Job shops that cut thin sheet on a fibre laser lose machine time while two people fetch a stack, separate a sheet and lay it on the cutter. They need a tower gantry sheet loading system: a storage tower for stacks and an automatic gantry that feeds single sheets, day and night, in a dry, dusty hall. The cutter's enclosure and exchange table belong to the delivery; the cutter does not. Sheets are mild or stainless steel. The cutter finds a sheet's edges itself.

The cutter's bed has two pairs of rails, which the table must continue: the upper pair 898 mm above the floor with inner faces 1797 mm apart, the lower 710 mm high and 1695 mm apart.

| Need | Target or limit |
|---|---|
| Sheet | 3050 × 1250 mm, 0.8 to 3 mm, 100 kg |
| Stored stacks | at least 6, each 120 mm high, 3600 kg |
| One sheet from stack into cutter | 60 s |
| Change of stack | 5 min |
| Sheet's place on the table | within 6 mm |
| Set-down place for rejected sheets | 3.4 m beyond the table's middle |
| Floor, all doors open | 17 × 13.5 m |
| Clear height | 7.2 m |
| Mass without sheets and cutter | 14 t |
| Supply | 380 V three-phase, 16 kW of drives; air at 6 bar |
| Power failure | no sheet, stack or axis falls |
| Laser light, 1030 to 1100 nm | none escapes; windows OD 6; door interlocks to ISO 14119 |
| Volume | 30 a year |
| Works cost | 130,000 euro |

# The design

**What the loads are**

1. A 3 mm sheet weighs 3.05 × 1.25 × 0.003 × 7850 = 90 kg, so the gantry handles 100 kg. A stack weighs thirty-six times as much. I therefore split the work: a slow, strong system moves stacks and a light, fast one moves sheets.

**Getting a stack from shelf to gantry**

2. The gantry cannot reach between shelves, so a lift takes a stack down and a rail cart carries it 6.26 m to the gantry. Extending the gantry over the tower would need a much longer runway and would still reach only the top stack.

3. Each stack lies on a rolling pallet of 76 × 51 × 4.8 mm S355 tube, about 230 kg. A 25 mm plate of 1400 × 3150 mm would weigh 865 kg; eight of them add 5 t and break the 14 t limit. If the five inner ribs carry everything, each sees 35.3 kN × 3.04 m / 8 / 5 = 2.7 kNm, or about 132 MPa.

4. Fourteen levels, 210 mm apart, hold seven pallets on every second level; an eighth circulates. Rollers rest in 8° dips, so a parked pallet stays put. Pulling a full one out takes 37.6 kN × tan 8° = 5.3 kN plus rolling drag. Two 10B chains on a 270 Nm gearmotor give 270 / 0.0354 = 7.6 kN. Their dogs hook and unhook when the lift moves 50 mm, which saves a separate latch drive.

**Lifting 3.6 t without tilting it**

5. A single-mast stacker would carry the pallet perhaps 0.8 m in front of its mast, a standing moment of 30 kNm. I hang the platform between two posts instead. The parked pallet's middle is 14 mm from the chain line, so its moment is 0.5 kNm.

6. Platform, pallet and stack come to about 4.4 t, or 43 kN. At the 65.7 mm sprocket radius that is 2.8 kNm; the geared servo gives 3.2 kNm at 19 rpm, 7.8 m/min. One 60 mm cross shaft drives both 20A-2 chains, so the sides stay level. Each chain carries 21.5 kN against 174 kN.

7. The rollers see their worst load during transfer. With lift and shelf level and half the pallet's weight near the platform's front, the moment is about 13.3 kNm. Over 339 mm of roller spacing and two sides, that is 20 kN a roller. Hence full-complement followers, hard wear strips and 25 mm cheeks. At 124 mm from the cheek this load tries to open the roller arm's joint with 2.5 kNm. Its round 76 mm foot on one M24 bolt at 310 kN begins to open at 3.3 kNm, only a third more, which is too little for a lift.

**Crossing the table quickly**

8. A bridge on one cantilevered side would sag 3.1 mm under carriage, mast and sheet (2.9 kN at 2.77 m), before its runway twists. The same 203 mm square tube on two runways sags 0.6 mm. I accept six columns for that.

9. X travels 5.8 m, from the cart past the table to the set-down place. One 2 kW servo turns a tube with a pinion at each runway. Two servos would need a second reducer and drive, and the bridge would skew if one tripped; cost decides for the tube. About 590 kg accelerates at 2 m/s² with 1.2 kN, and the pinions give 60 / 0.0318 = 1.9 kN.

10. Y needs 0.6 kN for the same acceleration and has 1.4 kN. Z lifts 232 kg, 2.3 kN, and has 3.7 kN. Its 12 Nm brake holds 12 × 20 / 0.0318 = 7.5 kN. The hall's height allows a rigid mast, which is simpler and stiffer than a telescopic one. Mast, carriage plate and vacuum frame are aluminium because Y and Z must accelerate them.

**Taking one sheet only**

11. Magnets fail on most stainless steel, so I use vacuum. Eighteen 80 mm cups at 60 kPa hold 18 × 302 = 5.4 kN, over five times the sheet's weight. One corner cup rises 40 mm first to peel the sheet, and a detector checks for a second. A non-return valve and a reserve tank hold the sheet when power fails.

**Feeding the cutter and keeping its light in**

12. The bed's two rail levels suit two grates on one chain: as one goes in, the other comes out above or beneath it. Two separate drives would cost more. Slats lie loose, because the laser burns them up.

13. The enclosure is folded 1.9 mm steel, with strips and seals behind the door gaps and a pneumatic shutter at the mouth. Guard locks and the closed shutter are to release the laser, but the model has no switch on the shutter yet, and openings stay beside its tongue.

**Making thirty a year**

14. Moulds and castings do not pay at this volume. Frames are sawn section and flat-cut plate, welded; panels are laser-cut and folded.
   - Guide seats are welded on with 3.2 mm to spare and milled after straightening, so weld distortion does not reach the rails.
   - Saddles, carriage plate and hub are milled from aluminium tooling plate.
   - Shaft stubs are turned and welded into tubes, which avoids turning 4 m shafts.
   - Pinions are C45, hobbed and induction-hardened.
   - Bought: servos, gearmotors, profile rails, racks, chains, bearings, safety gears, guard locks, laser window and vacuum units.

15. Cables end at two connector boxes, one on a gantry column and one on a lift post. The control cabinet stands apart and plugs into them. Trays and five moving loops carry them on. Three lubricators, one on each saddle and one on the carriage, feed the gantry's blocks and pinions.

**Assembly and service**

- Set the cutter and roll the lower grate into its bed; measure everything from the cutter. Anchor and level the columns.
- Screw the enclosure's walls and roof together; set the exchange table.
- Bolt on runways and ties, then racks, rails and saddles.
- Lower the bridge with its drive; add the bench-built carriage and mast, then the vacuum frame.
- Lay the floor rails, set the cart, raise the rack and roll in the pallets.
- Raise the lift portal; fit shaft and chains. Level the deck on the chain anchors, which have 65 mm of take-up.
- Run cables; test brakes, safety gears and interlocks.
- In service, slats lift out and chains tighten by screws.

**Check against the brief**

| Target | Verdict |
|---|---|
| Sheet 100 kg | met; cups hold 5.4 kN |
| Six stacks of 3600 kg | missed so far; seven stored, and hoist 3.2 kNm against 2.8, but no full pallet may be lifted until the lift rollers' bolted joints, which have little to spare, are strengthened; full load to be tested after that |
| 60 s a sheet | to be tested; about 40 s from the axis speeds |
| Stack change 5 min | to be tested; about 3.6 min from travels and speeds, plus creeping near the stops |
| Within 6 mm | to be tested; play of stack, pallet and cart is estimated at 4 mm |
| Set-down place 3.4 m | met, 3.8 m |
| Floor | missed so far; the machine takes 15.4 × 12.2 m with the gantry at its end and doors open, but fence and light curtains have no place yet, and the control cabinet is not counted |
| Height 7.2 m | met, 6.5 m with the mast up |
| Mass 14 t | to be tested; estimates lie between 11 and 12.5 t |
| 380 V, 16 kW, 6 bar | not shown yet; motors add up to 15.85 kW, only 1% under the limit, so all seven ratings have to be listed from their data sheets |
| Power failure | to be tested; spring brakes, two 35 kN safety gears, vacuum reserve |
| Laser light and interlocks | missed so far; light can pass the closed shutter over the lower rails; OD 6+ window, coded locks to ISO 14119; to be tested once the mouth is tight |
| Cutter's rails | met at both levels |
| 30 a year | met; no piece needs its own mould |
| Works cost | not costed; stock sections, one X servo and one table chain serve it, but parts and hours must be priced against 130,000 euro before release |
| Dusty hall, day and night | not shown; racks, rails and chains lie open, so their wipers, cleaning and life have to be worked out |

Weak spots, of which I accept only the first:
- Placement relies on the cutter's edge search.
- Each lift roller's arm hangs on one M24 bolt, which must be tightened fully: 20 kN at 124 mm tries to open that joint. Before release, and before any full pallet is lifted, each arm must get a wider foot held by several bolts, on a larger cheek, and its roller's play must stay adjustable. Still to be worked out: the foot's length, its bolts, and their room beside post, chain anchors and cables. The model still has the one-bolt arms on the smaller cheeks.
- Fence and light curtains are still left to the site, so the guarding is missed. Before release they must become part of the machine, which may not run automatically until they are connected. Still to be worked out: where people bring stacks and take away cut parts and rejected sheets, which of these openings get light curtains, how far the curtains must stand from the axes for their stopping times, and whether all this and the control cabinet fit into the 1.6 m left along the runways and 1.3 m across. The model has no fence or light curtains yet.
- The closed shutter leaves an opening of about 55 × 188 mm over each lower rail, and slits round the rails. The laser may not run until the tongue is widened there, light traps surround chain and rails, and a coded switch proves the shutter closed.

design.py (build123d, millimetres) builds the pieces and their assembly, and ends with product, the parts list, where each made piece names the folder of its shop programs. Part 1 of 7:

FILE: design.py
"""Tower gantry sheet loading system: storage tower, rail cart and three-axis gantry at an enclosed laser cutter."""
import math
from collections import namedtuple

from build123d import *


# ---------------------------------------------------------------- stock
IN = 25.4
SKIN, GUSSET, PLATE, HEAVY, FOOT = 1.9, 3.04, 9.53, 15.88, 25.4  # sheet and plate
BEND_R = 5  # inside a fold, as air bending leaves it
RELIEF = BEND_R + 2 * SKIN  # a flange ends this far from a panel's corner
SEAT_STOCK = IN / 8  # every guide's seat is milled down by this once its frame is welded and straightened
WALL, LIGHT_WALL, THIN_WALL = IN / 4, 3 * IN / 16, IN / 8
CLEAR = {3: 3.4, 4: 4.5, 5: 5.5, 6: 6.6, 8: 9, 10: 11, 12: 13.5, 14: 15.5, 16: 17.5, 20: 22, 24: 25}  # ISO 273 clearance holes
PLAY = 0.02  # a keyed seat's clearance, off the shaft
RIVET_NUT, SMALL_RIVET_NUT = 17, 7  # holes for M12 and M5 rivet nuts
SIDES = (-1, 1)
Section = namedtuple("Section", "w h wall r", defaults=(0, 0))  # w lies along the next axis after the bar's own
Pipe = namedtuple("Pipe", "d wall")


def hollow(w, h, wall=WALL):
    """A cold-formed hollow section, in inches."""
    return Section(w * IN, h * IN, wall, 2 * wall)


def flat(w, h):
    """A flat bar, in inches."""
    return Section(w * IN, h * IN)


def grid(a, b):
    """The four corners of a centred rectangle."""
    return [(i * a / 2, j * b / 2) for i in SIDES for j in SIDES]


def row(pitch, count):
    """Evenly spaced places about zero."""
    return [pitch * (k - (count - 1) / 2) for k in range(count)]


# ---------------------------------------------------------------- standard faces
Guide = namedtuple("Guide", "w h pitch screw bore sink block_w block_l height holes")
HG30 = Guide(28, 26, 80, 8, 14, 12, 60, 98, 45, grid(40, 40))  # profile rail size 30, ISO 12090
HG25 = Guide(23, 22, 60, 6, 11, 9, 48, 84, 40, grid(35, 35))  # profile rail size 25, ISO 12090
HG25_LONG = HG25._replace(block_l=104, holes=grid(50, 35))
MODULE, TEETH, LEAD, BACKLASH = 2, 30, 200, 0.12  # helical rack and pinion, DIN 867; LEAD: mm a turn
PINION_R = LEAD / math.tau
HELIX = math.degrees(math.acos(MODULE * TEETH / 2 / PINION_R))
RACK, RACK_PITCH, RACK_HOLE, RACK_SINK = 24, 125, 14, 11  # RACK_HOLE: screws under the pitch line
PINION_BORE, PINION_HUB, PINION_LENGTH, PINION_GAP = 25, 48, 46, 1
RECESS, END_WASHER, SHAFT_END, END_THREAD = (36, 8), (35, 3), 8.5, 24  # a washer, sunk in the pinion's face, takes the helix's thrust
PINION_SEAT, PINION_KEY, SET_AT = PINION_LENGTH - SHAFT_END, 32, RACK + 7
KEYS = {22: (6, 6, 3.5), 25: (8, 7, 4), 30: (8, 7, 4), 40: (12, 8, 5), 60.325: (18, 11, 7)}  # DIN 6885: width, height, depth in the shaft
SERVO_FLANGE, SERVO_PILOT, SERVO_SHAFT, SERVO_EAR = 130, 110, 22, 12  # 130 servo flange
SERVO_HOLES = grid(145 / math.sqrt(2), 145 / math.sqrt(2))
SERVO_X, SERVO_Y, SERVO_Z, SERVO_PLUGS = 260, 230, 260, (60, 18)  # lengths with the brake, and plugs from the tail
SERVO_KEY = (SERVO_SHAFT, 30, 32)  # seat, middle, length
REDUCER, REDUCER_LENGTH, REDUCER_PILOT, REDUCER_INPUT, REDUCER_NECK = 110, 150, 80, 75, 130
REDUCER_HOLES, COUPLING, COUPLING_X = grid(85, 85), 44, 95
REDUCER_FEET = [(x, z - REDUCER_INPUT) for x, z in grid(144, 126)]
Housing = namedtuple("Housing", "bore height span length width base bolt grub")
UCP206 = Housing(30, 42.9, 121, 165, 48, 18, 14, 6)  # pillow blocks and flange units, ISO 3228
UCP212 = Housing(60.325, 69.8, 184, 241, 70, 25, 16, 10)
UCFL206 = Housing(30, 40, 117, 148, 80, 13, 14, 6)
UCFL208 = Housing(40, 51, 144, 175, 100, 15, 14, 8)
Chain = namedtuple("Chain", "pitch roller inner plate link strands spacing teeth")
HOIST_CHAIN = Chain(31.75, 19.05, 18.9, 30, 8.4, 2, 35.8, 13)  # ISO 606 20A-2
DRAW_CHAIN = Chain(15.875, 10.16, 9.65, 14.7, 3.4, 1, 0, 14)  # ISO 606 10B-1
SHEET_W, SHEET_L, SHEET_T = 1250, 3050, 3


def pitch_radius(chain):
    return chain.pitch * chain.teeth / math.tau


def chain_centres(chain, links):
    return (links - chain.teeth) * chain.pitch / 2


def chain_width(chain):
    return chain.inner + 2 * chain.link + (chain.strands - 1) * chain.spacing


# ---------------------------------------------------------------- gantry frame
COLUMN, RUNWAY, TIE = hollow(10, 10), hollow(10, 14), hollow(12, 5, LIGHT_WALL)
RUNWAY_START, RUNWAY_LENGTH, RUNWAY_Y, RUNWAY_TOP = 7320, 6640, 2024, 3220
RUNWAY_END, RUNWAY_Z = RUNWAY_START + RUNWAY_LENGTH, RUNWAY_TOP - RUNWAY.h / 2
COLUMN_X = (RUNWAY_START + COLUMN.w / 2, 11100, RUNWAY_END - COLUMN.w / 2)
COLUMN_FOOT, COLUMN_ANCHORS = 500, grid(400, 400)
COLUMN_JACKS = [p for s in row(400, 2) for p in ((s, 0), (0, s))]  # the runways are levelled on these screws, and the feet then grouted
COLUMN_HEAD, HEAD_BOLTS = 380, grid(324, 324)
HEAD_Z = RUNWAY_TOP - RUNWAY.h - FOOT  # the bolted face between column and runway
COLUMN_LENGTH = HEAD_Z - HEAVY - FOOT
TIE_PLATE, TIE_BOLTS = (240, 324), grid(192, 240)
TIE_FACE = RUNWAY_Y - RUNWAY.w / 2 - FOOT
STOP, STOP_HEIGHT, STOP_SCREWS = flat(3, 1.25), 70, row(56, 2)
STOP_AXIS, BUFFER_OFF, SWITCH_OFF, BUFFER = 52, -11, 12, 25
EYE_NOSE, SWITCH_NOSE, SWITCH_THREAD = 0, 21, 40
STOP_BACK = BUFFER + STOP.h / 2  # from a buffer's face to the middle of its block
TRAY_W, TRAY_H, X_TRAY, SHORT_TRAY, SHORT_TRAY_SCREWS = 150, 60, 2950, 1100, row(900, 2)
TRAY_BRACKET, X_TRAY_X, X_TRAY_Z, X_TRAY_SCREWS = flat(2, 0.375), 9150, RUNWAY_TOP - RUNWAY.h, row(1300, 3)
X_TRAY_Y, TRAY_ARM, RISER_Z = RUNWAY_Y + RUNWAY.w / 2 + 95, (-200, 80), (2050, 3400)
TOW_ARM, TOW_LENGTH = flat(1, 1), 230  # the moving end of a cable loop is tied to it

# ---------------------------------------------------------------- X axis
X_MID, X_STROKE, BRIDGE_X = 10520, 5800, 9860
X_SEAT_BAR, X_SEAT_HALF, X_SEAT_JOINT, X_SHOULDER, X_RAIL, X_RACK = flat(3.25, 1.375), 3190, 1120, 25, 6240, 6000  # the rack lies in a shoulder of the seat
X_SEAT_ENDS = (-X_SEAT_HALF, -X_SEAT_JOINT, X_SEAT_JOINT, X_SEAT_HALF)  # three lengths, one for each setting of the runway on the long table
X_SEAT = Section(X_SEAT_BAR.w - SEAT_STOCK, X_SEAT_BAR.h - SEAT_STOCK)
X_RACK_Y = 1930  # the seat's inner face
X_RAIL_Y, X_RAIL_Z = X_RACK_Y + X_SEAT.w / 2, RUNWAY_TOP + X_SEAT.h
SADDLE, SADDLE_Y, X_BLOCKS = (440, 200, IN), 2036, row(300, 2)
SADDLE_Z = X_RAIL_Z + HG30.height
X_STOP = X_STROKE / 2 + SADDLE[0] / 2 + STOP_BACK
BRIDGE, BRIDGE_LENGTH = hollow(8, 8), 4260
BRIDGE_FOOT, BRIDGE_BOLTS = (310, 180), [(x, y + 40) for x, y in grid(264, 60)]
BRIDGE_UNDER = SADDLE_Z + SADDLE[2] + HEAVY
BRIDGE_Z = BRIDGE_UNDER + BRIDGE.w / 2
BEARING_PAD, X_BEARING_Y, X_REDUCER_Y = flat(2.5, 0.5), 1850, -1865
X_DROP = BEARING_PAD.h + UCP206.height
X_SHAFT_Z = BRIDGE_UNDER - X_DROP
X_RACK_Z = X_SHAFT_Z - PINION_R
PUMP_SCREWS, SADDLE_PUMP, X_TOW = row(50, 2), (187, 50), (BRIDGE_X - 80, BRIDGE_Z - 80)

# ---------------------------------------------------------------- Y and Z axes; places along y count from the mast's middle
Y_STROKE, MAST_Y, Z_RANGE = 1600, -100, (-750, 850)
Y_SEAT_LENGTH, Y_RAIL, Y_RAIL_MID, Y_RAILS, SHORT_RACK = 2200, 1920, 10, row(140, 2), 1750
Y_SEAT_BARS, Y_SEAT_Z = (flat(3, 0.75), flat(1.5, 0.75)), (-50, Y_RAILS[1])  # the lower one carries rail, rack and stops, the upper one a rail
Y_SEAT_T = Y_SEAT_BARS[0].h - SEAT_STOCK
CARRIAGE, CARRIAGE_Y, CARRIAGE_Z = (430, 620, 0.75 * IN), -50, 3650
Y_BLOCKS, Y_PINION_Y, Y_PINION_Z = (-100, 120), -200, BRIDGE_Z + 12
Y_STOP = Y_STROKE / 2 + CARRIAGE[0] / 2 + STOP_BACK
Y_RAIL_X = BRIDGE_X + BRIDGE.h / 2 + Y_SEAT_T
CARRIAGE_X = Y_RAIL_X + HG25.height  # the plate's face toward the bridge
Z_RAIL_X = CARRIAGE_X + CARRIAGE[2] + HG25.height
MAST, MAST_FOOT, MAST_TOP = Section(4 * IN, 5 * IN, 0.375 * IN), 1555, 5620
Z_SEAT_BAR, Z_SEAT_LENGTH = flat(0.625, 4.75), 2360
Z_SEAT = Section(Z_SEAT_BAR.w - SEAT_STOCK, Z_SEAT_BAR.h)
MAST_X, MAST_Z = Z_RAIL_X + Z_SEAT.w + MAST.w / 2, (MAST_FOOT + MAST_TOP) / 2
Z_RAIL, Z_RAIL_MID, Z_RAILS, Z_BLOCKS = 2160, 3620, (-5, 48), (3440, 3720)
Z_RACK_MID, Z_RACK_Y, Z_PINION_Z = 3830, MODULE - MAST.h / 2, 3870
Z_PINION_Y = Z_RACK_Y - PINION_R
Z_STOPS = (CARRIAGE_Z - CARRIAGE[1] / 2 - Z_RANGE[1] - STOP_BACK, CARRIAGE_Z + CARRIAGE[1] / 2 - Z_RANGE[0] + STOP_BACK)
Z_SEAT_MID, OUTPUT_LENGTH = sum(Z_STOPS) / 2, CARRIAGE[2] + HG25.height - PINION_GAP
GREASE_LINE, GREASE_PITCH, GREASE_PORT, GREASE_TIP = 4, 7, 9, PINION_R + MODULE + 1  # the tube, the outlets' spacing, a block's port below its top, a tube's end over a pinion
CARRIAGE_PUMP, Y_TRAY_Y, Y_TOW = (125, 3640), -500, (-100, 3735)

# ---------------------------------------------------------------- vacuum frame
FLANGE, FLANGE_T, FLANGE_DOWELS = 200, 0.75 * IN, [(-82, 41), (82, -41)]
FLANGE_SCREWS = [(x, y) for x in row(82, 3) for y in row(82, 3) if x or y]
HUB, HUB_BOLTS, SPINE_X = (340, 400), row(340, 2), row(280, 2)
SPINE, SPINE_LENGTH = Section(4 * IN, 2 * IN, THIN_WALL), 2800
CROSSBAR, CROSSBAR_LENGTH, CROSSBAR_Y, CUP_X = Section(2 * IN, 2 * IN, THIN_WALL), 1320, row(540, 6), row(540, 3)
BUMPER = 80  # on each end of each crossbar, outside the sheet's edge
SPINE_TOP = MAST_FOOT - 2 * FLANGE_T
CROSSBAR_TOP = SPINE_TOP - SPINE.w
CROSSBAR_UNDER, CUP_Z, CUP, CUP_HEIGHT, PEEL_STROKE = CROSSBAR_TOP - CROSSBAR.h, 1265, 80, 30, 40
STEM_DROP, DETECTOR_X = CROSSBAR_UNDER - CUP_Z - CUP_HEIGHT, 380
DECK, DECK_Y, DECK_SCREWS = (330, 260, WALL), row(900, 2), grid(280, 200)
EJECTOR_SCREWS, EJECTOR_X, TANK_X = row(150, 2), -70, 55
IO_BOX, IO_WALL, IO_EARS, IO_LID = (160, 110, 55), 3, row(180, 2), grid(144, 94)
GLANDS, GLAND_Z, GLAND = ((-42, -1), (-17, -1), (17, -1), (42, -1), (30, 1)), 18, 16  # place and side of each
BOARD, BOARD_R, BOARD_HOLES, BOARD_Z = (120, 76, 1.6), 2, [(x, y) for x in row(55, 3) for y in row(66, 2)], 10

# ---------------------------------------------------------------- rack
TOWER_TOP, RACK_X, RACK_WIDTH, RACK_INSIDE, BAY = 4400, 1835, 1800, 1600, 775
RACK_POST, RACK_LEG, LEG_TOP, LEG_MITRE = hollow(10, 4), hollow(8, 4), 1040, 40
RACK_Y = RACK_INSIDE + RACK_POST.h / 2
POST_X, LEG_X, WINDOW = (RACK_WIDTH - RACK_POST.w) / 2, (RACK_WIDTH + RACK_LEG.w) / 2, RACK_WIDTH - 2 * RACK_POST.w
SILL, MID_RAIL, TOP_RAIL, MID_RAIL_Z = hollow(4, 16), hollow(4, 8), hollow(4, 14), 2640
WINDOWS = ((BAY + SILL.h, MID_RAIL_Z - MID_RAIL.h / 2), (MID_RAIL_Z + MID_RAIL.h / 2, TOWER_TOP - TOP_RAIL.h))
LEG_FOOT, LEG_ANCHORS = (300, 260), [(x, 95) for x in row(220, 2)]
LEVELS = [1175 + 210 * k for k in range(14)]
RUNNER, RUNNER_LENGTH = Section(2 * IN, 4 * IN, 0.5 * IN), 1760  # welded across both posts of an end frame
SLOT, SLOT_X, PANEL_DEPTH, PANEL_SET, PANEL_SCREWS = (500, 100), row(750, 2), 40, 15, row(1000, 2)
SLOT_Z = ([LEVELS[k] - RUNNER.h / 2 for k in (1, 2, 3, 4, 6)], [z - RUNNER.h / 2 + 10 for z in LEVELS[8:]])
RACK_BEAM, BEAM_PLATE, BEAM_BOLTS = hollow(6, 4), (230, 150), grid(176, 90)
BEAM_Z = (BAY + 100, TOWER_TOP - RACK_BEAM.w / 2)
BEAM_LENGTH = 2 * (RACK_INSIDE - PLATE)
BRACE, BRACE_Y = flat(3, 0.25), (1450, 90)
BRACE_SPAN = math.hypot(BRACE_Y[0] - BRACE_Y[1], BEAM_Z[1] - BEAM_Z[0])
ROOF_Y, ROOF_SCREWS = row(1134, 3), row(800, 2)
LIFTING_LUG, LUG_EYE, LUG_X = (100, 120), 40, RACK_WIDTH / 2 - 65

# ---------------------------------------------------------------- pallets; their z = 0 is the track on which they roll
ROLLER, ROLLER_W, ROLLER_COLLAR, ROLLER_STUD, ROLLER_THREAD = 62, 29, 1, (24, 50), 25  # cam follower KR62, ISO 7063
PALLET_W, PALLET_L, PALLET_TUBE, PALLET_END = 1400, 3150, hollow(3, 2, LIGHT_WALL), flat(1, 3)
PALLET_RIBS, PALLET_SIDES, PALLET_ROLLERS = row(240, 5), row(1280, 2), (-560, -330, 330, 560)  # each pair of rollers spans the gap between two tracks
PALLET_HANG, END_MITRE = IN / 2, 60  # the end bars hang between the tracks, which guide them; their mitres lead them in
END_FACE, END_HALF = PALLET_L / 2 - ROLLER_W - ROLLER_COLLAR, (PALLET_W - PALLET_END.w * math.tan(math.radians(END_MITRE))) / 2
END_INSIDE, PALLET_TOP = END_FACE - PALLET_END.w, PALLET_TUBE.w - PALLET_HANG
Notch = namedtuple("Notch", "depth angle")
RAMP, DIP = Notch(6, 4.5), Notch(3.5, 8)  # a track ends in a ramp, and a parked pallet's rollers rest in dips
SEAT_DROP = DIP.depth - ROLLER / 2 * (1 / math.cos(math.radians(DIP.angle)) - 1)
ROLLER_TRACK = flat(1.25, 1.5)  # on the lift
CART_TRACK_BAR = flat(1.25, 1.75)  # taller, so that a full pallet's sag clears the sheets on the cart's deck
SHEET_PIN, SHEET_STOP, PIN_HEIGHT, PIN_MITRE, SHEET_PLAY, STACK = Pipe(0.75 * IN, 0), flat(0.625, 2), 120, 45, 1.5, 12
SHEET_PINS, PIN_FOOT = grid(SHEET_W + 2 * SHEET_PLAY + SHEET_PIN.d, 2900), PALLET_TUBE.w - PALLET_TUBE.wall  # near the ends, where the pallet above hardly sags
STORED_X, DRAW_STROKE, DRAW_OVER, CATCH_REACH, CATCH_Y, DOG_PIN = 1660, 1580, 10, 810, 1337, 16
CATCH_SLOT, CATCH_FLANK, CATCH_HORN, CATCH_MOUTH, CATCH_ROOM, CATCH_HEAD = DOG_PIN + 0.8, 10, 26, 40, 10, (80, 48)
HOOK = 50  # how far the lift sinks to get the pins under the horns
PALLET_STOP, PALLET_STOP_HEIGHT = flat(1, 1), 40
PALLET_STOP_X = PALLET_ROLLERS[-1] + ROLLER / 2 + DRAW_OVER + 2 + PALLET_STOP.w / 2

# ---------------------------------------------------------------- lift
LIFT_POST, LIFT_Y, POST_FOOT, POST_ANCHORS = hollow(7, 7, 0.375 * IN), 1780, (500, 300), grid(400, 200)
POST_INSIDE = LIFT_Y - LIFT_POST.h / 2
HEAD_BEAM, FLOOR_BEAM = hollow(6, 3), hollow(4, 6, LIGHT_WALL)
TOWER_TIE, TOWER_TIE_Y, TOWER_TIE_PLATE, TOWER_TIE_BOLTS = hollow(4, 4, LIGHT_WALL), row(1400, 3), (200, 100), row(156, 2)
TIE_SPAN = (HEAD_BEAM.h / 2, RACK_X - POST_X - RACK_BEAM.h / 2)
STOOL, STOOL_LENGTH, HOIST_BEARING_Y = flat(3, 1), 250, 1750
HOIST_Z, CHAIN_Y, HOIST_LINKS = TOWER_TOP + STOOL.h + UCP212.height, 1648, 282
IDLER_Z = HOIST_Z - chain_centres(HOIST_CHAIN, HOIST_LINKS)
IDLER_PAD = (120, 120)  # inside the post, behind the idler's bolt
HOIST_BOX, HOIST_FOOT, HOIST_Y = (220, 220, 240), 110, -1805  # the gear head on the near post
HOIST_FEET, HOIST_EAR, HOIST_BORE = grid(186, 186), 24, 200  # HOIST_BORE: the hollow shaft's length
HOIST_STAGES, HOIST_MOTOR, MOTOR_ROOM = 170, (142, 540), 150  # its first stages and its motor hang inside the post
VENT, VENTS, HOIST_PLUGS = 40, (90, 150, 780, 840, 900, 960), (0, 50)  # holes in the post for the motor's fan, down from its top; sockets on the head
HOIST_SHAFT, HOIST_SPLIT, SLEEVE = Pipe(UCP212.bore, 0), 180, (105, 240)  # two lengths of ground shafting in a keyed sleeve coupling
HOIST_ENDS = ((HOIST_Y - HOIST_BORE / 2, HOIST_SPLIT - 1), (HOIST_SPLIT + 1, LIFT_Y + 10))
HOIST_KEYS = [(HOIST_Y, 180)] + [(y, 110) for y in (20 - CHAIN_Y, HOIST_SPLIT - 62, HOIST_SPLIT + 62, CHAIN_Y - 20)]  # middle and length
NEAR_POST_TOP, FAR_POST_TOP = HOIST_Z - HOIST_FOOT - FOOT, HOIST_Z - UCP212.height - FOOT
LIFT_DECK, CART_DECK, LIFT_OVER = 920, 515, 12
LIFT_TRACK, CART_TRACK = LIFT_DECK + ROLLER_TRACK.h, CART_DECK + CART_TRACK_BAR.h
LIFT_RANGE = (CART_DECK - HOOK - LIFT_OVER - LIFT_DECK, LEVELS[-1] + LIFT_OVER - LIFT_TRACK)
LIFT_SIDE, LIFT_BACK, LIFT_CROSS, LIFT_HALF, LIFT_FRONT = hollow(4, 6), hollow(5, 2), hollow(2, 4), 1580, 890
LIFT_UNDER, LIFT_INSIDE, LIFT_CROSS_X = LIFT_DECK - LIFT_SIDE.h, LIFT_HALF - LIFT_SIDE.w, (0, 740)
ROLLER_TRACK_Y = LIFT_HALF - ROLLER_TRACK.w / 2
CHEEK, CHEEK_TOP, CHEEK_ROUND, CHEEK_FACE = (-175, 510), 1185, 90, LIFT_HALF + FOOT
WEAR_STRIP, STRIP_Z, BLADE, BLADE_Z = flat(0.375, 1), (60, 4270), flat(0.625, 1.75), (330, 4240)  # on the posts, for the rollers and the safety gear
ROLLER_ARM, ARM_LENGTH, ECCENTRIC, ROLLER_Z, ARM_PORT = Pipe(3 * IN, 0), 108, 2, (805, 1144), 40  # the lower arms' screws are reached through the lift's sides
STUD_SEAT = ROLLER_STUD[0] + 0.01  # reamed, so that it carries the h7 shank of a NUKR62's stud, ISO 7063
ROLLER_X, ROLLER_Y = LIFT_POST.w / 2 + WEAR_STRIP.w + ROLLER / 2 + 0.05, CHEEK_FACE + ARM_LENGTH + ROLLER_COLLAR + ROLLER_W / 2
PAD, PAD_T, PAD_Z, PAD_PLAY = flat(1.75, 1.75), 0.375 * IN, LIFT_DECK, 1.2
PAD_ARM = POST_INSIDE - BLADE.h - PAD_PLAY - PAD_T - CHEEK_FACE
SAFETY_GEAR, SAFETY_Z, SAFETY_SCREWS = (84, 110, 78), 1078, grid(56, 70)
ANCHOR_T, ANCHOR_FOOT, ANCHOR_NOSE, ANCHOR_THREAD, TAKE_UP = 1.5 * IN, (82, 150), (44, 50), 130, 65  # TAKE_UP: more than two links
ANCHOR_Z, ANCHOR_GAP_Z = (870, 1085), 972  # the faces toward the chain's two ends, and the middle between the bolts' tips
LIFT_BUFFER, LIFT_BUFFER_Y, STAND = 80, 1130, flat(3, 3)
STAND_LENGTH = LIFT_UNDER + LIFT_RANGE[0] - LIFT_BUFFER - FOOT - FLOOR_BEAM.w
TOP_STAND = TOWER_TOP - HEAD_BEAM.w - CHEEK_TOP - LIFT_RANGE[1] - LIFT_BUFFER
SWITCH_ARM, SWITCH_REACH, SWITCH_SET, SWITCH_SCREWS, LIFT_TOW = Section(2 * IN, 2 * IN, LIGHT_WALL), 36, 12, row(30, 2), (290, 1075)
POST_ARM = ((LIFT_POST.w + TOW_LENGTH) / 2, 1854, 2400)  # an arm like the bridge's, on the far post behind the passing tow arm
LIFT_LOOP_X, LIFT_LOOP_R = LIFT_TOW[0] - 36, 90  # the lift's cable loop stands between these two arms
SWITCH_Y, SWITCH_Z = ROLLER_Y + ROLLER_W / 2 + 2.5, [z + travel + 25 * s for s, z, travel in zip(SIDES, ROLLER_Z, LIFT_RANGE)]  # they see the far rollers
SLACK_TAB, SLACK_TAB_LENGTH, SLACK_AXIS, SLACK_GAP = flat(0.375, 1), 90, 75, 2.5  # a switch sees the taut chain just above its anchor bolt, where a slack one folds away
SENSOR, SENSOR_SCREWS, HEIGHT_SENSOR_Y = (60, 40, 45), row(76, 2), 600
GAP_SENSOR_X, GAP_SENSOR_Y = 82, -118  # on a rack leg's foot: it looks up between lift and rack at a pallet's end bar, which has no gaps even when the pallet is empty
LIFT_BOX, LIFT_BOX_Y, LIFT_BOX_SCREWS = (140, 50, 25), 800, row(156, 2)

# ---------------------------------------------------------------- extractor
DRAW_X, DRAW_Z, DRAW_Y, DRAW_MOTOR_Y = -775, LIFT_DECK - 50, 1372, 1245
DRAW_CENTRES, DOG_X = chain_centres(DRAW_CHAIN, 218), STORED_X - DRAW_STROKE - CATCH_REACH
WORM, WORM_W, WORM_TOP, WORM_OFF, WORM_BACK_HOLES, WORM_TOP_HOLES = 86, 120, 120, 75, row(80, 2), [(x, 40) for x in row(136, 2)]  # helical-worm gearbox
LIFT_BACK_FACE, NUT_PLATE = DRAW_X - WORM, (160, 44)
LIFT_BACK_X, LIFT_BACK_Z, LIFT_TRACK_LENGTH = LIFT_BACK_FACE - LIFT_BACK.h / 2, LIFT_TRACK - LIFT_BACK.w / 2, LIFT_FRONT - LIFT_BACK_FACE
SIDE_CAP = (LIFT_SIDE.w - WALL, 60)  # closes a side's end under the back
GUARD, GUARD_AXIS = flat(0.5, 2.5), 22  # the platform's rim, whose back carries the dogs' buffers and switches
GUARD_Z, GUIDE_ENDS = LIFT_TRACK + GUARD.h / 2, (LIFT_BACK_X - GUARD.w / 2, CHEEK[0])
CHAIN_PIN, CHAIN_LIFT = (5, 26), DRAW_CHAIN.plate / 2 + 0.1  # CHAIN_LIFT: a strand's middle over the face that it slides on
BED_PLATE, BED_TOP, BED_NECK, IDLER_REACH = IN / 2, DRAW_Z + pitch_radius(DRAW_CHAIN) - CHAIN_LIFT, 39, 25
BED_T, BED_LEDGE, BED_SEAT = BED_PLATE - SEAT_STOCK, BED_TOP + SEAT_STOCK, (-10, IDLER_REACH + BED_NECK)  # milled under rail and chain; the ledge beside the weld stays as rolled
DOG_RAIL, DOG_RAIL_X, DOG_RAIL_Y, DOG_BLOCK_X, DOG_CHAIN_X = 1740, 15, 1418, -30, DRAW_X + DRAW_CHAIN.pitch - DOG_X  # the last two from the dog's pin
SLIDE, SLIDE_Y, SLIDE_Z = (104, 118, 0.5 * IN), 1415, BED_TOP + HG25.height
DOG, DOG_CHEEK, CHEEK_DROP, PIN_LENGTH = flat(1.75, 1.75), (32, 39, 4.76), HG25.height - CHAIN_LIFT, 70
DOG_SLOT, DOG_Z = chain_width(DRAW_CHAIN) + 0.4, SLIDE_Z + SLIDE[2] + DOG.h / 2
DOG_ENDS = (LIFT_BACK_X + GUARD.w / 2 + BUFFER + DRAW_OVER - DOG_X, DOG_BLOCK_X + SLIDE[0] / 2)
DOG_LUG, DOG_LUG_LENGTH, DOG_LUG_X, DOG_STOP_Y = flat(1, 1), 26, -47, 1460
DOG_STOP, DOG_STOP_HEIGHT, DOG_STOP_AXIS, DOG_SWITCH_X = flat(1, 1.25), 34, 21, 810
DOG_STOP_FACE = DOG_X + DRAW_STROKE + DRAW_OVER + DOG_LUG_X + DOG_LUG.w / 2 + BUFFER
IDLER_SLOT, JACK_LUG, JACK_LUG_LENGTH, JACK_AXIS, JACK_BACK, JACK_SCREW = 18, flat(0.625, 1), 25, 8.5, 46, 80  # JACK_BACK: from a screw's tip to the middle of its lug

# ---------------------------------------------------------------- cart and rails
CART_X, CART_ENDS, CART_OVER, CART_LENGTH, CART_PALLET = 3380, (1700, 7960), 25, 1520, -40
CART_DIPS = [CART_PALLET + x for x in PALLET_ROLLERS]
FLOOR_RAIL, RAIL_Y, RAIL_START, RAIL_LENGTH = flat(3, 1.5), 1320, 150, 4340
SOLE, SOLE_ANCHORS, SOLE_X = (120, 220), row(160, 2), row(535, 17)  # levelled on shims; the middle one lies under the rails' welded joint
RAIL_TOP, WHEEL, WHEEL_FLANGE, AXLE_X = HEAVY + FLOOR_RAIL.h, 125, 145, row(1400, 2)
AXLE_Z, WHEEL_Y = RAIL_TOP + WHEEL / 2, RAIL_Y - FLOOR_RAIL.w / 2 - 1.5
FLANGE_W, TREAD_W, WHEEL_HUB, WHEEL_HUB_W = 15, 65, 80, 25
WHEEL_LENGTH = FLANGE_W + TREAD_W + WHEEL_HUB_W
CART_RUNNER, CART_BEAM, CART_BRACE = hollow(4, 2, LIGHT_WALL), hollow(2, 4), hollow(2, 2, THIN_WALL)
CART_UNDER, CART_Z, CART_INSIDE = CART_DECK - CART_BEAM.w, CART_DECK - CART_BEAM.w / 2, 2 * AXLE_X[1] - CART_BEAM.h
CART_RUNNERS = row((2 * LIFT_HALF - CART_RUNNER.w) / 4, 5)  # the outer two carry the tracks; between these a few sheets can ride without a pallet, under the pallets' way
CART_LEG, LEG_BOTTOM, LEG_SLOT, CART_BRACE_Z, CART_BRACE_Y = 165, 46, 46, 305, 1120
LEG_WEB, LEG_HEAD, WEB_BOTTOM, BEARING_TILT = 4.76, CART_UNDER - WALL, RAIL_TOP + 8, 45  # a leg is a closed box round its wheel; its webs sweep the rail and meet the buffers
WHEEL_MID, FORK = WHEEL_Y - FLANGE_W + WHEEL_LENGTH / 2, WHEEL_LENGTH + 6 + 2 * HEAVY  # each wheel runs between its leg's two sides, with a bearing on each
AXLE_SEAT = FORK + 2 * UCFL208.height + 2
CART_MOTOR_Y, MOTOR_PAD, MOTOR_RUBBER = WHEEL_MID + AXLE_SEAT / 2 + WORM_W / 2, flat(4, 0.875), (34, 20)  # the gearmotor rides on its axle, and rubber rings take its torque
MOTOR_PAD_Y, MOTOR_PAD_TOP = WHEEL_MID + (FORK + MOTOR_PAD.w) / 2, WORM_TOP + MOTOR_RUBBER[1] + MOTOR_PAD.h  # its top counts from the axle
DOCK_PIN, DOCK_LENGTH, DOCK_TAPER, DOCK_TIP = Pipe(1.5 * IN, 0), 140, 32, 14  # the sinking lift drops two pins into the cart's eyes
DOCK_EYE, DOCK_LAP, DOCK_X = 80, 100, LIFT_CROSS_X[1] - CART_ENDS[0]
TROUGH_X, TROUGH_FEED = 6980, 5290  # the cart's cables, and where they pass under the rail
CART_LOOP_X = sum(CART_ENDS) / 2 + AXLE_X[1]  # their loop is tied under the brace over the drive axle, and in the trough at the middle of that brace's travel
CART_STOP = CART_OVER + AXLE_X[1] + CART_LEG / 2 + STOP_BACK
RAIL_X = (RAIL_START + RAIL_LENGTH / 2, RAIL_START + 1.5 * RAIL_LENGTH)
RAIL_STOPS = (CART_ENDS[0] - CART_STOP, CART_ENDS[1] + CART_STOP)

# ---------------------------------------------------------------- cross shafts: a tube with a turned stub welded into each end
Stub = namedtuple("Stub", "end steps keys tube tapped", defaults=(False,))  # end: its outer end along y; steps: (diameter, length) inward; keys: (seat, middle, length)
X_TUBE, DRAW_TUBE, AXLE_TUBE = Pipe(2 * IN, THIN_WALL), Pipe(1.5 * IN, LIGHT_WALL), Pipe(2 * IN, LIGHT_WALL)
SPIGOT = 40
X_STUB = Stub(X_RACK_Y - PINION_GAP - SHAFT_END, [(25, PINION_SEAT), (30, 172), (50, 12)], [(25, PINION_SEAT / 2, PINION_KEY), (30, 132, 80)], X_TUBE, True)
DRAW_STUB = Stub(LIFT_INSIDE - 2, [(30, 300), (38, 12)], [(30, 98, 28), (30, 231, 80)], DRAW_TUBE)
AXLE_STUB = Stub(WHEEL_MID + AXLE_SEAT / 2, [(40, AXLE_SEAT), (50, 12)], [(40, AXLE_SEAT / 2, 70)], AXLE_TUBE)
AXLE_DRIVE_STUB = Stub(AXLE_STUB.end + WORM_W, [(30, WORM_W), *AXLE_STUB.steps], [(30, WORM_W / 2, 80), (40, WORM_W + AXLE_SEAT / 2, 70)], AXLE_TUBE)

# ---------------------------------------------------------------- the cutter's enclosure and exchange table
CUTTER_X, CUTTER_W, CUTTER_Y, CUTTER_BASE, CUTTER_TOP = 9890, 3600, (-8140, -2230), 110, 2250
PANEL, BASE_TUBE, LEVELLER_Y = 50, hollow(2, 2), row(1850, 4)
LEVELLER, LEVELLER_PAD = CUTTER_BASE - BASE_TUBE.h, (38, 80)
CUTTER_L, CUTTER_MID = CUTTER_Y[1] - CUTTER_Y[0], sum(CUTTER_Y) / 2
WALL_H, WALL_Z, NEAR_X = CUTTER_TOP - CUTTER_BASE, (CUTTER_TOP + CUTTER_BASE) / 2, CUTTER_X - CUTTER_W / 2
PILLAR, PILLAR_DEPTH, END_DOOR_TOP, END_DOOR_SET, MOUTH = 580, 120, 1840, 70, (2200, 1150)
SEAMS = (CUTTER_Y[0] + PILLAR_DEPTH, -7850, -5700, -4520, -3340, -2620, CUTTER_Y[1] - PANEL)  # of the near wall, along y
BAY_W, SKIRT, DOOR_HEAD = (SEAMS[-1] - SEAMS[0]) / 5, 290, 200
BAY_Y = [(SEAMS[0] + SEAMS[-1]) / 2 + y for y in row(BAY_W, 5)]
WALL_PLATE, ROOF_BAR, CLEAT, CLEAT_SCREWS = flat(2, 0.5), Section(2 * IN, 3 * IN, LIGHT_WALL), (110, 48, WALL), (42, 70)  # four walls and the roof travel flat and are screwed together on site
ROOF_BAR_Y = [SEAMS[0] + ROOF_BAR.w / 2, *[y + BAY_W / 2 for y in BAY_Y[:-1]], SEAMS[-1] - ROOF_BAR.w / 2]
ROOF_HALF, BASE_END_Y = CUTTER_W / 2 - PANEL, row(CUTTER_L - BASE_TUBE.w, 2)
ROOF_PANEL_SCREWS, PILLAR_RIB, RIB_SET, CORNER_TRIM = grid(1200, BAY_W - IN), (230, 20), 15, flat(0.125, 3)
END_GAP, HINGE, KNUCKLE, HINGE_Z, PULL = CUTTER_W - 2 * PILLAR, 10, 50, (400, 1550), (200, 50, IN / 2)
END_DOOR, END_DOOR_Y = (END_GAP / 2 - 8, END_DOOR_TOP - CUTTER_BASE - 12), CUTTER_Y[0] + END_DOOR_SET
DOOR_X, DOOR_Z, DOOR_SPLIT, DOOR_STILE, DOOR_SLIDE = NEAR_X - PANEL - 12, (115, 2320), 1010, 350, 1800
DOOR_W, DOOR_Y = SEAMS[2] - SEAMS[1], (SEAMS[1] + SEAMS[2]) / 2
PANE, PANE_Z, PANE_R, PANE_T, HANDRAIL, DOOR_CAP = (1610, 660), 1500, 90, 6, hollow(3, 1, THIN_WALL), flat(0.1875, 5)
TRIM = 25
PANE_SCREWS = [(x, y) for x in row(450, 4) for y in row(PANE[1] + TRIM, 2)] + grid(PANE[0] + TRIM, 300)
TRACK_X, TROLLEYS, TROLLEY, TRACK_SCREWS, TRACK_SLOT, TRACK_BAR = NEAR_X + 26, row(1800, 2), 100, row(900, 5), 10, flat(0.375, 1.5)
TRACK_Y, TRACK_Z, TRACK = DOOR_Y + DOOR_SLIDE / 2, CUTTER_TOP + TRACK_BAR.w, DOOR_SLIDE + 2 * TROLLEYS[1] + TROLLEY + 40
CONSOLE, CONSOLE_Y, CONSOLE_Z, SCREEN, SCREEN_Z = (500, 1150, 160), -2980, 1650, (400, 590), -40
BUTTONS, BUTTON_Z, SCREEN_STUDS, SCREEN_HOLE, HATCH = row(90, 5), -450, grid(SCREEN[0] - 15, SCREEN[1] - 15), 6.2, (400, 1000)
COVER, COVER_SCREWS, COVER_GLANDS = (470, 1070), grid(436, 800), [(BUTTONS[0], BUTTON_Z), (0, SCREEN_Z)]
BUTTON_PLATE = (450, 130)
KEEL, KEEL_X, DOOR_GUIDE_Y = flat(1, 0.375), DOOR_X + 28, SEAMS[2] - 150
MAGNET, MAGNET_X, MAGNET_DROP, MAGNET_PLATE = (25, 35), row(200, 2), 50, (260, 80)
LOCK, LOCK_TARGET, LOCK_SCREWS, LOCK_PLATE, LOCK_TAB, LOCK_Z = (90, 36, 25), 12, row(60, 2), 85, 125, 1900  # a guard lock on each door
STRIP, STRIP_SET, SEAL = flat(1, 0.125), 4, (16, 20)  # strips and seals behind the doors' gaps keep the light in
END_DOOR_DEPTH, END_DOOR_SWING, SEAL_Z = 30, 108, (DOOR_Z[0], CUTTER_TOP - DOOR_HEAD)
TABLE_W, TABLE_Y, TABLE_Z, TABLE_LEG, TABLE_LEGS = 2100, (-2220, 2930), (125, 900), hollow(4, 6, THIN_WALL), row(3570, 2)
TABLE_FRAMES = [-2420, *TABLE_LEGS]  # a third pair of legs, behind the sides at the mouth, keeps the tracks' ends level with the cutter's bed
TABLE_L, TABLE_MID, TABLE_H = TABLE_Y[1] - TABLE_Y[0], sum(TABLE_Y) / 2, TABLE_Z[1] - TABLE_Z[0]
TABLE_RAIL, TABLE_TRACK, GRATE_TUBE, FOOT_IN = hollow(4, 4, THIN_WALL), hollow(4, 2, THIN_WALL), hollow(2, 2, THIN_WALL), 70
TABLE_RAIL_X, TABLE_RAIL_UNDER = TABLE_W / 2 - PANEL - TABLE_RAIL.h / 2, TABLE_Z[1] - SKIN - TABLE_RAIL.w
TABLE_INSIDE, TABLE_RAIL_TOP = TABLE_RAIL_X - TABLE_RAIL.h / 2, TABLE_RAIL_UNDER + TABLE_RAIL.w
TABLE_RAILS, CUTTER_BED = (-2760, TABLE_Y[1] - RELIEF), (-7765, -2765)  # rails and tracks run through the mouth, up to the cutter's own
TABLE_BRACKET, TABLE_BRACKET_LENGTH, TABLE_BRACKET_AT = Section(4 * IN, 4 * IN, WALL), 150, (2320, 190)
# Two grates change places on one chain: the upper strand tows the upper grate, and the lower one passes beneath it
GRATE_L, GRATE_WHEELS, GRATE_TRAVEL, GRATE_OVER, GRATE_Y = 4600, row(2200, 3), 5100, 10, (455, 205)  # GRATE_Y: where each stands for loading
GRATE_WHEEL, GRATE_FLANGE, GRATE_TREAD, GRATE_PLAY, GRATE_STUD = 62, (76, 5), 28, 2, 66
GRATE_SLEEVE = Pipe(0.75 * IN, THIN_WALL)  # welded through the tube, it takes the pull of a roller's nut
TOW_ANGLE, TOW_Y, TABLE_DRIVE_Y, TABLE_CENTRES = Section(3 * IN, 3 * IN, 0.375 * IN), 2480, 2748, chain_centres(DRAW_CHAIN, 700)
TABLE_CHAIN_X, TABLE_CHAIN_Z = TABLE_INSIDE - HEAVY - IDLER_REACH, TABLE_RAIL_TOP + (GRATE_WHEEL - GRATE_TUBE.w) / 2 - CHEEK_DROP - pitch_radius(DRAW_CHAIN)
TOW_TOP = TABLE_CHAIN_Z - pitch_radius(DRAW_CHAIN) + CHEEK_DROP + TOW_ANGLE.wall
Grate = namedtuple("Grate", "gauge track")  # half the distance between its rails, and their height
UPPER, LOWER = Grate(TABLE_INSIDE, TABLE_RAIL_TOP), Grate(TABLE_INSIDE - TABLE_TRACK.h, TOW_TOP - TOW_ANGLE.w - (GRATE_WHEEL + GRATE_TUBE.w) / 2)
TABLE_CROSS_Z = (300, LOWER.track - TABLE_TRACK.w - TABLE_RAIL.h / 2)
SLAT_PITCH, SLATS, SLAT_H, SLAT_T, SLAT_TEETH, COMB_H, COMB_WEB = 200, 22, 85, 3.04, 32, 22, 6  # the slats lie loose in combs, unpainted in their black mill scale
TABLE_TOP = UPPER.track + (GRATE_WHEEL - GRATE_TUBE.w) / 2 + SLAT_H
UPPER_GUIDE, LOWER_GUIDE, CHAIN_GUIDE = flat(0.25, 2), Section(2 * IN, 2 * IN, THIN_WALL), TABLE_CENTRES - 140
TABLE_FLANGE, TABLE_SCREWS, TABLE_TAKE_UP, TABLE_KEY = (200, 100, 12), [(x - 8, y) for x, y in grid(160, 70)], 16, (30, 27, 28)
TABLE_SPROCKET, GRATE_STOP, GRATE_STOP_HEIGHT, GRATE_STOP_HOLES = TABLE_CHAIN_X - LOWER.gauge + PLATE, flat(1.25, 1.25), 64, ((8, 24), (12, 48))
SHUTTER_STROKE, SHUTTER_LAP, SHUTTER_Z, SHUTTER_SLIDE, SHUTTER_CAP, SHUTTER_SCREWS = 320, 15, 1290, 160, 30, grid(60, 120)
SHUTTER_EDGE, SHUTTER_LENGTH = LOWER.track - 10 - SHUTTER_LAP, SHUTTER_STROKE + SHUTTER_SLIDE + 2 * SHUTTER_CAP
CYLINDER_SCREWS = grid(30, SHUTTER_LENGTH - SHUTTER_CAP)
PLUG_BOX, PLUG_SCREWS, PLUG_Z, EARTH = (150, 300, 110), row(420, 2), 1200, -280

# ================================================================ features
WAYS = {"+X": (1, 0, 0), "-X": (-1, 0, 0), "+Y": (0, 1, 0), "-Y": (0, -1, 0), "+Z": (0, 0, 1), "-Z": (0, 0, -1)}
ACROSS = {"X": Plane.YZ, "Y": Plane.ZX, "Z": Plane.XY}
ON_TOP, UNDER = (Align.CENTER, Align.CENTER, Align.MIN), (Align.CENTER, Align.CENTER, Align.MAX)


def at(x=0, y=0, z=0, up="+Z", along=None):
    """A place whose own z points 'up' and whose own x points 'along'."""
    return Plane((x, y, z), x_dir=WAYS[along or ("+Y" if up[1] == "X" else "+X")], z_dir=WAYS[up]).location


def toward(side, axis):
    return ("+" if side > 0 else "-") + axis


def drill(face, level, d, depth, points):
    """Holes into the face that looks along 'face' and lies at 'level'; points give the other two coordinates."""
    k = "XYZ".index(face[1])
    with Locations(*[at(*p[:k], level, *p[k:], up=face) for p in points]):
        Cylinder(d / 2, depth, align=UNDER, mode=Mode.SUBTRACT)


def rod(axis, d, start, end, centre=(0, 0), mode=Mode.ADD):
    """A cylinder along an axis; centre gives the other two coordinates."""
    k = "XYZ".index(axis)
    with Locations(at(*centre[:k], start, *centre[k:], up="+" + axis)):
        Cylinder(d / 2, end - start, align=ON_TOP, mode=mode)


def block(x, y, z, mode=Mode.ADD):
    """A box between pairs of coordinates; one number is a centred width."""
    spans = [s if isinstance(s, tuple) else (-s / 2, s / 2) for s in (x, y, z)]
    with Locations([(sum(spans[0]) / 2, sum(spans[1]) / 2, sum(spans[2]) / 2)]):
        Box(*[abs(b - a) for a, b in spans], mode=mode)


def profile(s, axis):
    """A bar's or tube's section, across its axis."""
    with BuildSketch(ACROSS[axis]) as cut:
        if isinstance(s, Pipe):
            Circle(s.d / 2)
            if s.wall:
                Circle(s.d / 2 - s.wall, mode=Mode.SUBTRACT)
        elif s.r:
            RectangleRounded(s.w, s.h, s.r)
            RectangleRounded(s.w - 2 * s.wall, s.h - 2 * s.wall, s.r - s.wall, mode=Mode.SUBTRACT)
        else:
            Rectangle(s.w, s.h)
            if s.wall:
                Rectangle(s.w - 2 * s.wall, s.h - 2 * s.wall, mode=Mode.SUBTRACT)
    return cut.sketch


def profile_outline(w, h, corner):
    with BuildSketch() as shape:
        if corner > 0:
            RectangleRounded(w, h, corner)
        else:
            Rectangle(w, h)
    return shape.sketch


def angle_profile(s, axis):
    """An angle's section, its heel on the axis."""
    with BuildSketch(ACROSS[axis]) as cut:
        Polygon((0, 0), (s.w, 0), (s.w, s.wall), (s.wall, s.wall), (s.wall, s.h), (0, s.h), align=None)
    return cut.sketch


def outline(points, plane=Plane.XY):
    with BuildSketch(plane) as shape:
        with BuildLine():
            Polyline(*points, close=True)
        make_face()
    return shape.sketch


def turned(points, mode=Mode.ADD):
    """Revolves (radius, z) points about z."""
    revolve(outline(points, Plane.XZ), Axis.Z, mode=mode)


def sawn(s, axis, length):
    """A plain length of stock, centred."""
    with BuildPart() as p:
        extrude(profile(s, axis), length / 2, both=True)
    return p.part


def notch(shape, places, face, up=1):
    """Shallow vees, milled across a track's face at z = face."""
    half = shape.depth / math.tan(math.radians(shape.angle))
    for x in places:
        extrude(outline([(x - half, face), (x, face - up * shape.depth), (x + half, face)], Plane.XZ), 3 * IN, both=True, mode=Mode.SUBTRACT)


def mitred(s, height, angle):
    """A length of stock on z = 0 whose top falls toward +x; height is taken on its axis."""
    with BuildPart() as p:
        extrude(profile(s, "Z"), 2 * height)
        split(bisect_by=Plane(Pos(0, 0, height) * Rot(0, angle, 0)), keep=Keep.BOTTOM)
    return p.part


def plate(size, t, d=0, points=(), corner=8):
    """A rectangular plate on z = 0 with one kind of hole."""
    with BuildPart() as p:
        with BuildSketch():
            RectangleRounded(*size, corner)
            if points:
                with Locations(*points):
                    Circle(d / 2, mode=Mode.SUBTRACT)
        extrude(amount=t)
    return p.part


def channel_profile(width, depth, plane):
    """A channel folded from sheet."""
    with BuildSketch(plane) as cut:
        with Locations((0, depth)):
            RectangleRounded(width, 2 * depth, BEND_R + SKIN)
            RectangleRounded(width - 2 * SKIN, 2 * (depth - SKIN), BEND_R, mode=Mode.SUBTRACT)
        with Locations((0, 2 * depth)):
            Rectangle(2 * width, 2 * depth, mode=Mode.SUBTRACT)
    return cut.sketch


def fold(w, h, depth, all_round=True):
    """A panel on z = 0 with flanges up along its two edges of length w, or along all four."""
    extrude(channel_profile(h, depth, Plane.YZ), w / 2 - RELIEF * all_round, both=True)
    if all_round:
        extrude(channel_profile(w, depth, Plane.XZ), h / 2 - RELIEF, both=True)


def panel(w, h, depth=PANEL):
    with BuildPart() as p:
        fold(w, h, depth)
    return p.part


def keyway(bore, start, end):
    """A hub's keyway, toward +y."""
    w, h, depth = KEYS[bore]
    block(w, (0, bore / 2 + h - depth + 0.3), (start, end), Mode.SUBTRACT)


def keyseat(seat, middle, length):
    """A shaft's round-ended keyseat, toward +y."""
    w, _, depth = KEYS[seat]
    with BuildSketch(Plane((0, seat / 2 - depth, middle), x_dir=(0, 0, 1), z_dir=(0, 1, 0))) as slot:
        SlotOverall(length, w)
    extrude(slot.sketch, depth + 1, mode=Mode.SUBTRACT)


def hexagon(across, z=0):
    with BuildSketch(Plane.XY.offset(z)) as shape:
        RegularPolygon(across / 2, 6, major_radius=False)
    return shape.sketch


# ================================================================ gantry frame
def make_column():
    return sawn(COLUMN, "Z", COLUMN_LENGTH)

def wiring_holes(risers):
    """Heights of the screws of a connector box, of its earth lug and of the trays above it."""
    return [PLUG_Z + z for z in (EARTH, *PLUG_SCREWS)] + [middle + z for middle in risers for z in SHORT_TRAY_SCREWS]


def make_wired_column():
    with BuildPart() as p:
        extrude(profile(COLUMN, "Z"), COLUMN_LENGTH / 2, both=True)
        drill("+Y", COLUMN.h / 2, 6, WALL, [(0, z - FOOT - COLUMN_LENGTH / 2) for z in wiring_holes(RISER_Z[:1])])
    return p.part


def make_column_foot():
    with BuildPart() as p:
        add(plate((COLUMN_FOOT, COLUMN_FOOT), FOOT, CLEAR[20], COLUMN_ANCHORS, 30))
        drill("+Z", FOOT, 16, FOOT, COLUMN_JACKS)
    return p.part


def make_column_head():
    return plate((COLUMN_HEAD, COLUMN_HEAD), HEAVY, CLEAR[16], HEAD_BOLTS, 15)


def make_runway_pad():
    return plate((COLUMN_HEAD, COLUMN_HEAD), FOOT, 16, HEAD_BOLTS, 15)


def make_runway_half():
    return sawn(RUNWAY, "X", RUNWAY_LENGTH / 2)  # two butt-welded lengths


def make_runway_cap():
    return plate((RUNWAY.w - WALL, RUNWAY.h - WALL), GUSSET, corner=RUNWAY.r)


def make_tie_pad():
    return plate(TIE_PLATE, FOOT, 16, TIE_BOLTS)


def make_tie():
    return sawn(TIE, "Y", 2 * (TIE_FACE - HEAVY))


def make_tie_plate():
    return plate(TIE_PLATE, HEAVY, CLEAR[16], TIE_BOLTS)


def rail_holes(guide, length):
    return row(guide.pitch, length // guide.pitch)


def rack_holes(length):
    return row(RACK_PITCH, length // RACK_PITCH)


def x_seat(k):
    """A length of a runway's seat, the rack's side toward +y."""
    start, end = X_SEAT_ENDS[k:k + 2]
    middle, top = (start + end) / 2, X_SEAT.h / 2
    screws = [(x, 0) for x in rail_holes(HG30, X_RAIL)] + [(s * X_STOP, y) for s in SIDES for y in STOP_SCREWS]
    with BuildPart() as p:
        extrude(profile(X_SEAT, "X"), end - middle, both=True)
        block(end - start, (0, X_SEAT.w / 2 + SEAT_STOCK), (-top, top - X_SHOULDER))
        drill("+Z", top, 8, X_SEAT.h, [(x - middle, y) for x, y in screws if start < x < end])
        drill("+Y", X_SEAT.w / 2, 6, 20, [(x - middle, X_RACK_Z - RACK_HOLE - RUNWAY_TOP - top) for x in rack_holes(X_RACK) if start < x < end])
    return p.part


def make_left_seat():
    return x_seat(0)


def make_middle_seat():
    return x_seat(1)


def make_right_seat():
    return x_seat(2)


def make_stop_block():
    """Its buffer and switch look along +y."""
    with BuildPart() as p:
        extrude(profile(STOP, "Z"), STOP_HEIGHT)
        drill("+Z", STOP_HEIGHT, CLEAR[8], STOP_HEIGHT, [(x, 0) for x in STOP_SCREWS])
        drill("+Y", STOP.h / 2, 8, STOP.h, [(BUFFER_OFF, STOP_AXIS)])
        drill("+Y", STOP.h / 2, 12, STOP.h, [(SWITCH_OFF, STOP_AXIS)])
    return p.part


def make_tray_bracket():
    with BuildPart() as p:
        extrude(Pos(TRAY_ARM[0]) * profile(TRAY_BRACKET, "X"), TRAY_ARM[1] - TRAY_ARM[0])
        drill("+Z", TRAY_BRACKET.h / 2, 6, TRAY_BRACKET.h, [(0, 0)])
    return p.part


def cable_tray(length, screws):
    with BuildPart() as p:
        fold(length, TRAY_W, TRAY_H, all_round=False)
        drill("+Z", SKIN, CLEAR[6], SKIN, [(x, 0) for x in screws])
    return p.part


def make_runway_tray():
    return cable_tray(X_TRAY, X_TRAY_SCREWS)


def make_short_tray():
    return cable_tray(SHORT_TRAY, SHORT_TRAY_SCREWS)


def make_bridge_arm():
    return sawn(TOW_ARM, "Z", TOW_LENGTH)


def make_tow_arm():
    return tapped_stud(TOW_ARM, TOW_LENGTH, 8, 28)


# ================================================================ bridge, carriage and mast
def make_saddle():
    """Its outer side is +y."""
    blocks = [(b + x, X_RAIL_Y - SADDLE_Y + y) for b in X_BLOCKS for x, y in HG30.holes]
    with BuildPart() as p:
        Box(*SADDLE, align=ON_TOP)
        drill("+Z", SADDLE[2], CLEAR[8], SADDLE[2], blocks)
        drill("+Z", SADDLE[2], 15, 9.4, blocks)
        drill("+Z", SADDLE[2], 12, SADDLE[2], BRIDGE_BOLTS)
        drill("+Z", SADDLE[2], 6, SADDLE[2], [(-SADDLE_PUMP[0], SADDLE_PUMP[1] + y) for y in PUMP_SCREWS])
    return p.part


def make_bridge():
    with BuildPart() as p:
        extrude(profile(BRIDGE, "Y"), BRIDGE_LENGTH / 2, both=True)
        drill("-Z", -BRIDGE.w / 2, 6, WALL, [(x, X_REDUCER_Y - z) for x, z in REDUCER_FEET])
        drill("-Z", -BRIDGE.w / 2, CLEAR[UCP206.bolt], WALL, [(x, X_BEARING_Y) for x in row(UCP206.span, 2)])
        drill("+Z", BRIDGE.w / 2, 6, WALL, [(0, Y_TRAY_Y + y) for y in SHORT_TRAY_SCREWS])
    return p.part


def make_bridge_cap():
    return plate((BRIDGE.w - WALL, BRIDGE.h - WALL), GUSSET, corner=BRIDGE.r)


def make_bridge_foot():
    return plate(BRIDGE_FOOT, HEAVY, CLEAR[12], BRIDGE_BOLTS)


def make_bearing_pad():
    with BuildPart() as p:
        extrude(profile(BEARING_PAD, "X"), UCP206.length / 2, both=True)
        drill("+Z", BEARING_PAD.h / 2, UCP206.bolt, BEARING_PAD.h, [(x, 0) for x in row(UCP206.span, 2)])
    return p.part


def y_seat(k):
    """A strip on the bridge's side, with the threads for its rail."""
    extrude(profile(Section(Y_SEAT_BARS[k].w, Y_SEAT_T), "Y"), Y_SEAT_LENGTH / 2, both=True)
    drill("+X", Y_SEAT_T / 2, 6, Y_SEAT_T, [(Y_RAIL_MID + y - CARRIAGE_Y, Y_RAILS[k] - Y_SEAT_Z[k]) for y in rail_holes(HG25, Y_RAIL)])


def make_bridge_seat():
    with BuildPart() as p:
        y_seat(0)
        drill("+X", Y_SEAT_T / 2, 6, Y_SEAT_T, [(Y_PINION_Y + y - CARRIAGE_Y, Y_PINION_Z - PINION_R - RACK_HOLE - BRIDGE_Z - Y_SEAT_Z[0]) for y in rack_holes(SHORT_RACK)])
        drill("+X", Y_SEAT_T / 2, 8, Y_SEAT_T, [(s * Y_STOP, z) for s in SIDES for z in STOP_SCREWS])
    return p.part


def make_upper_bridge_seat():
    with BuildPart() as p:
        y_seat(1)
    return p.part
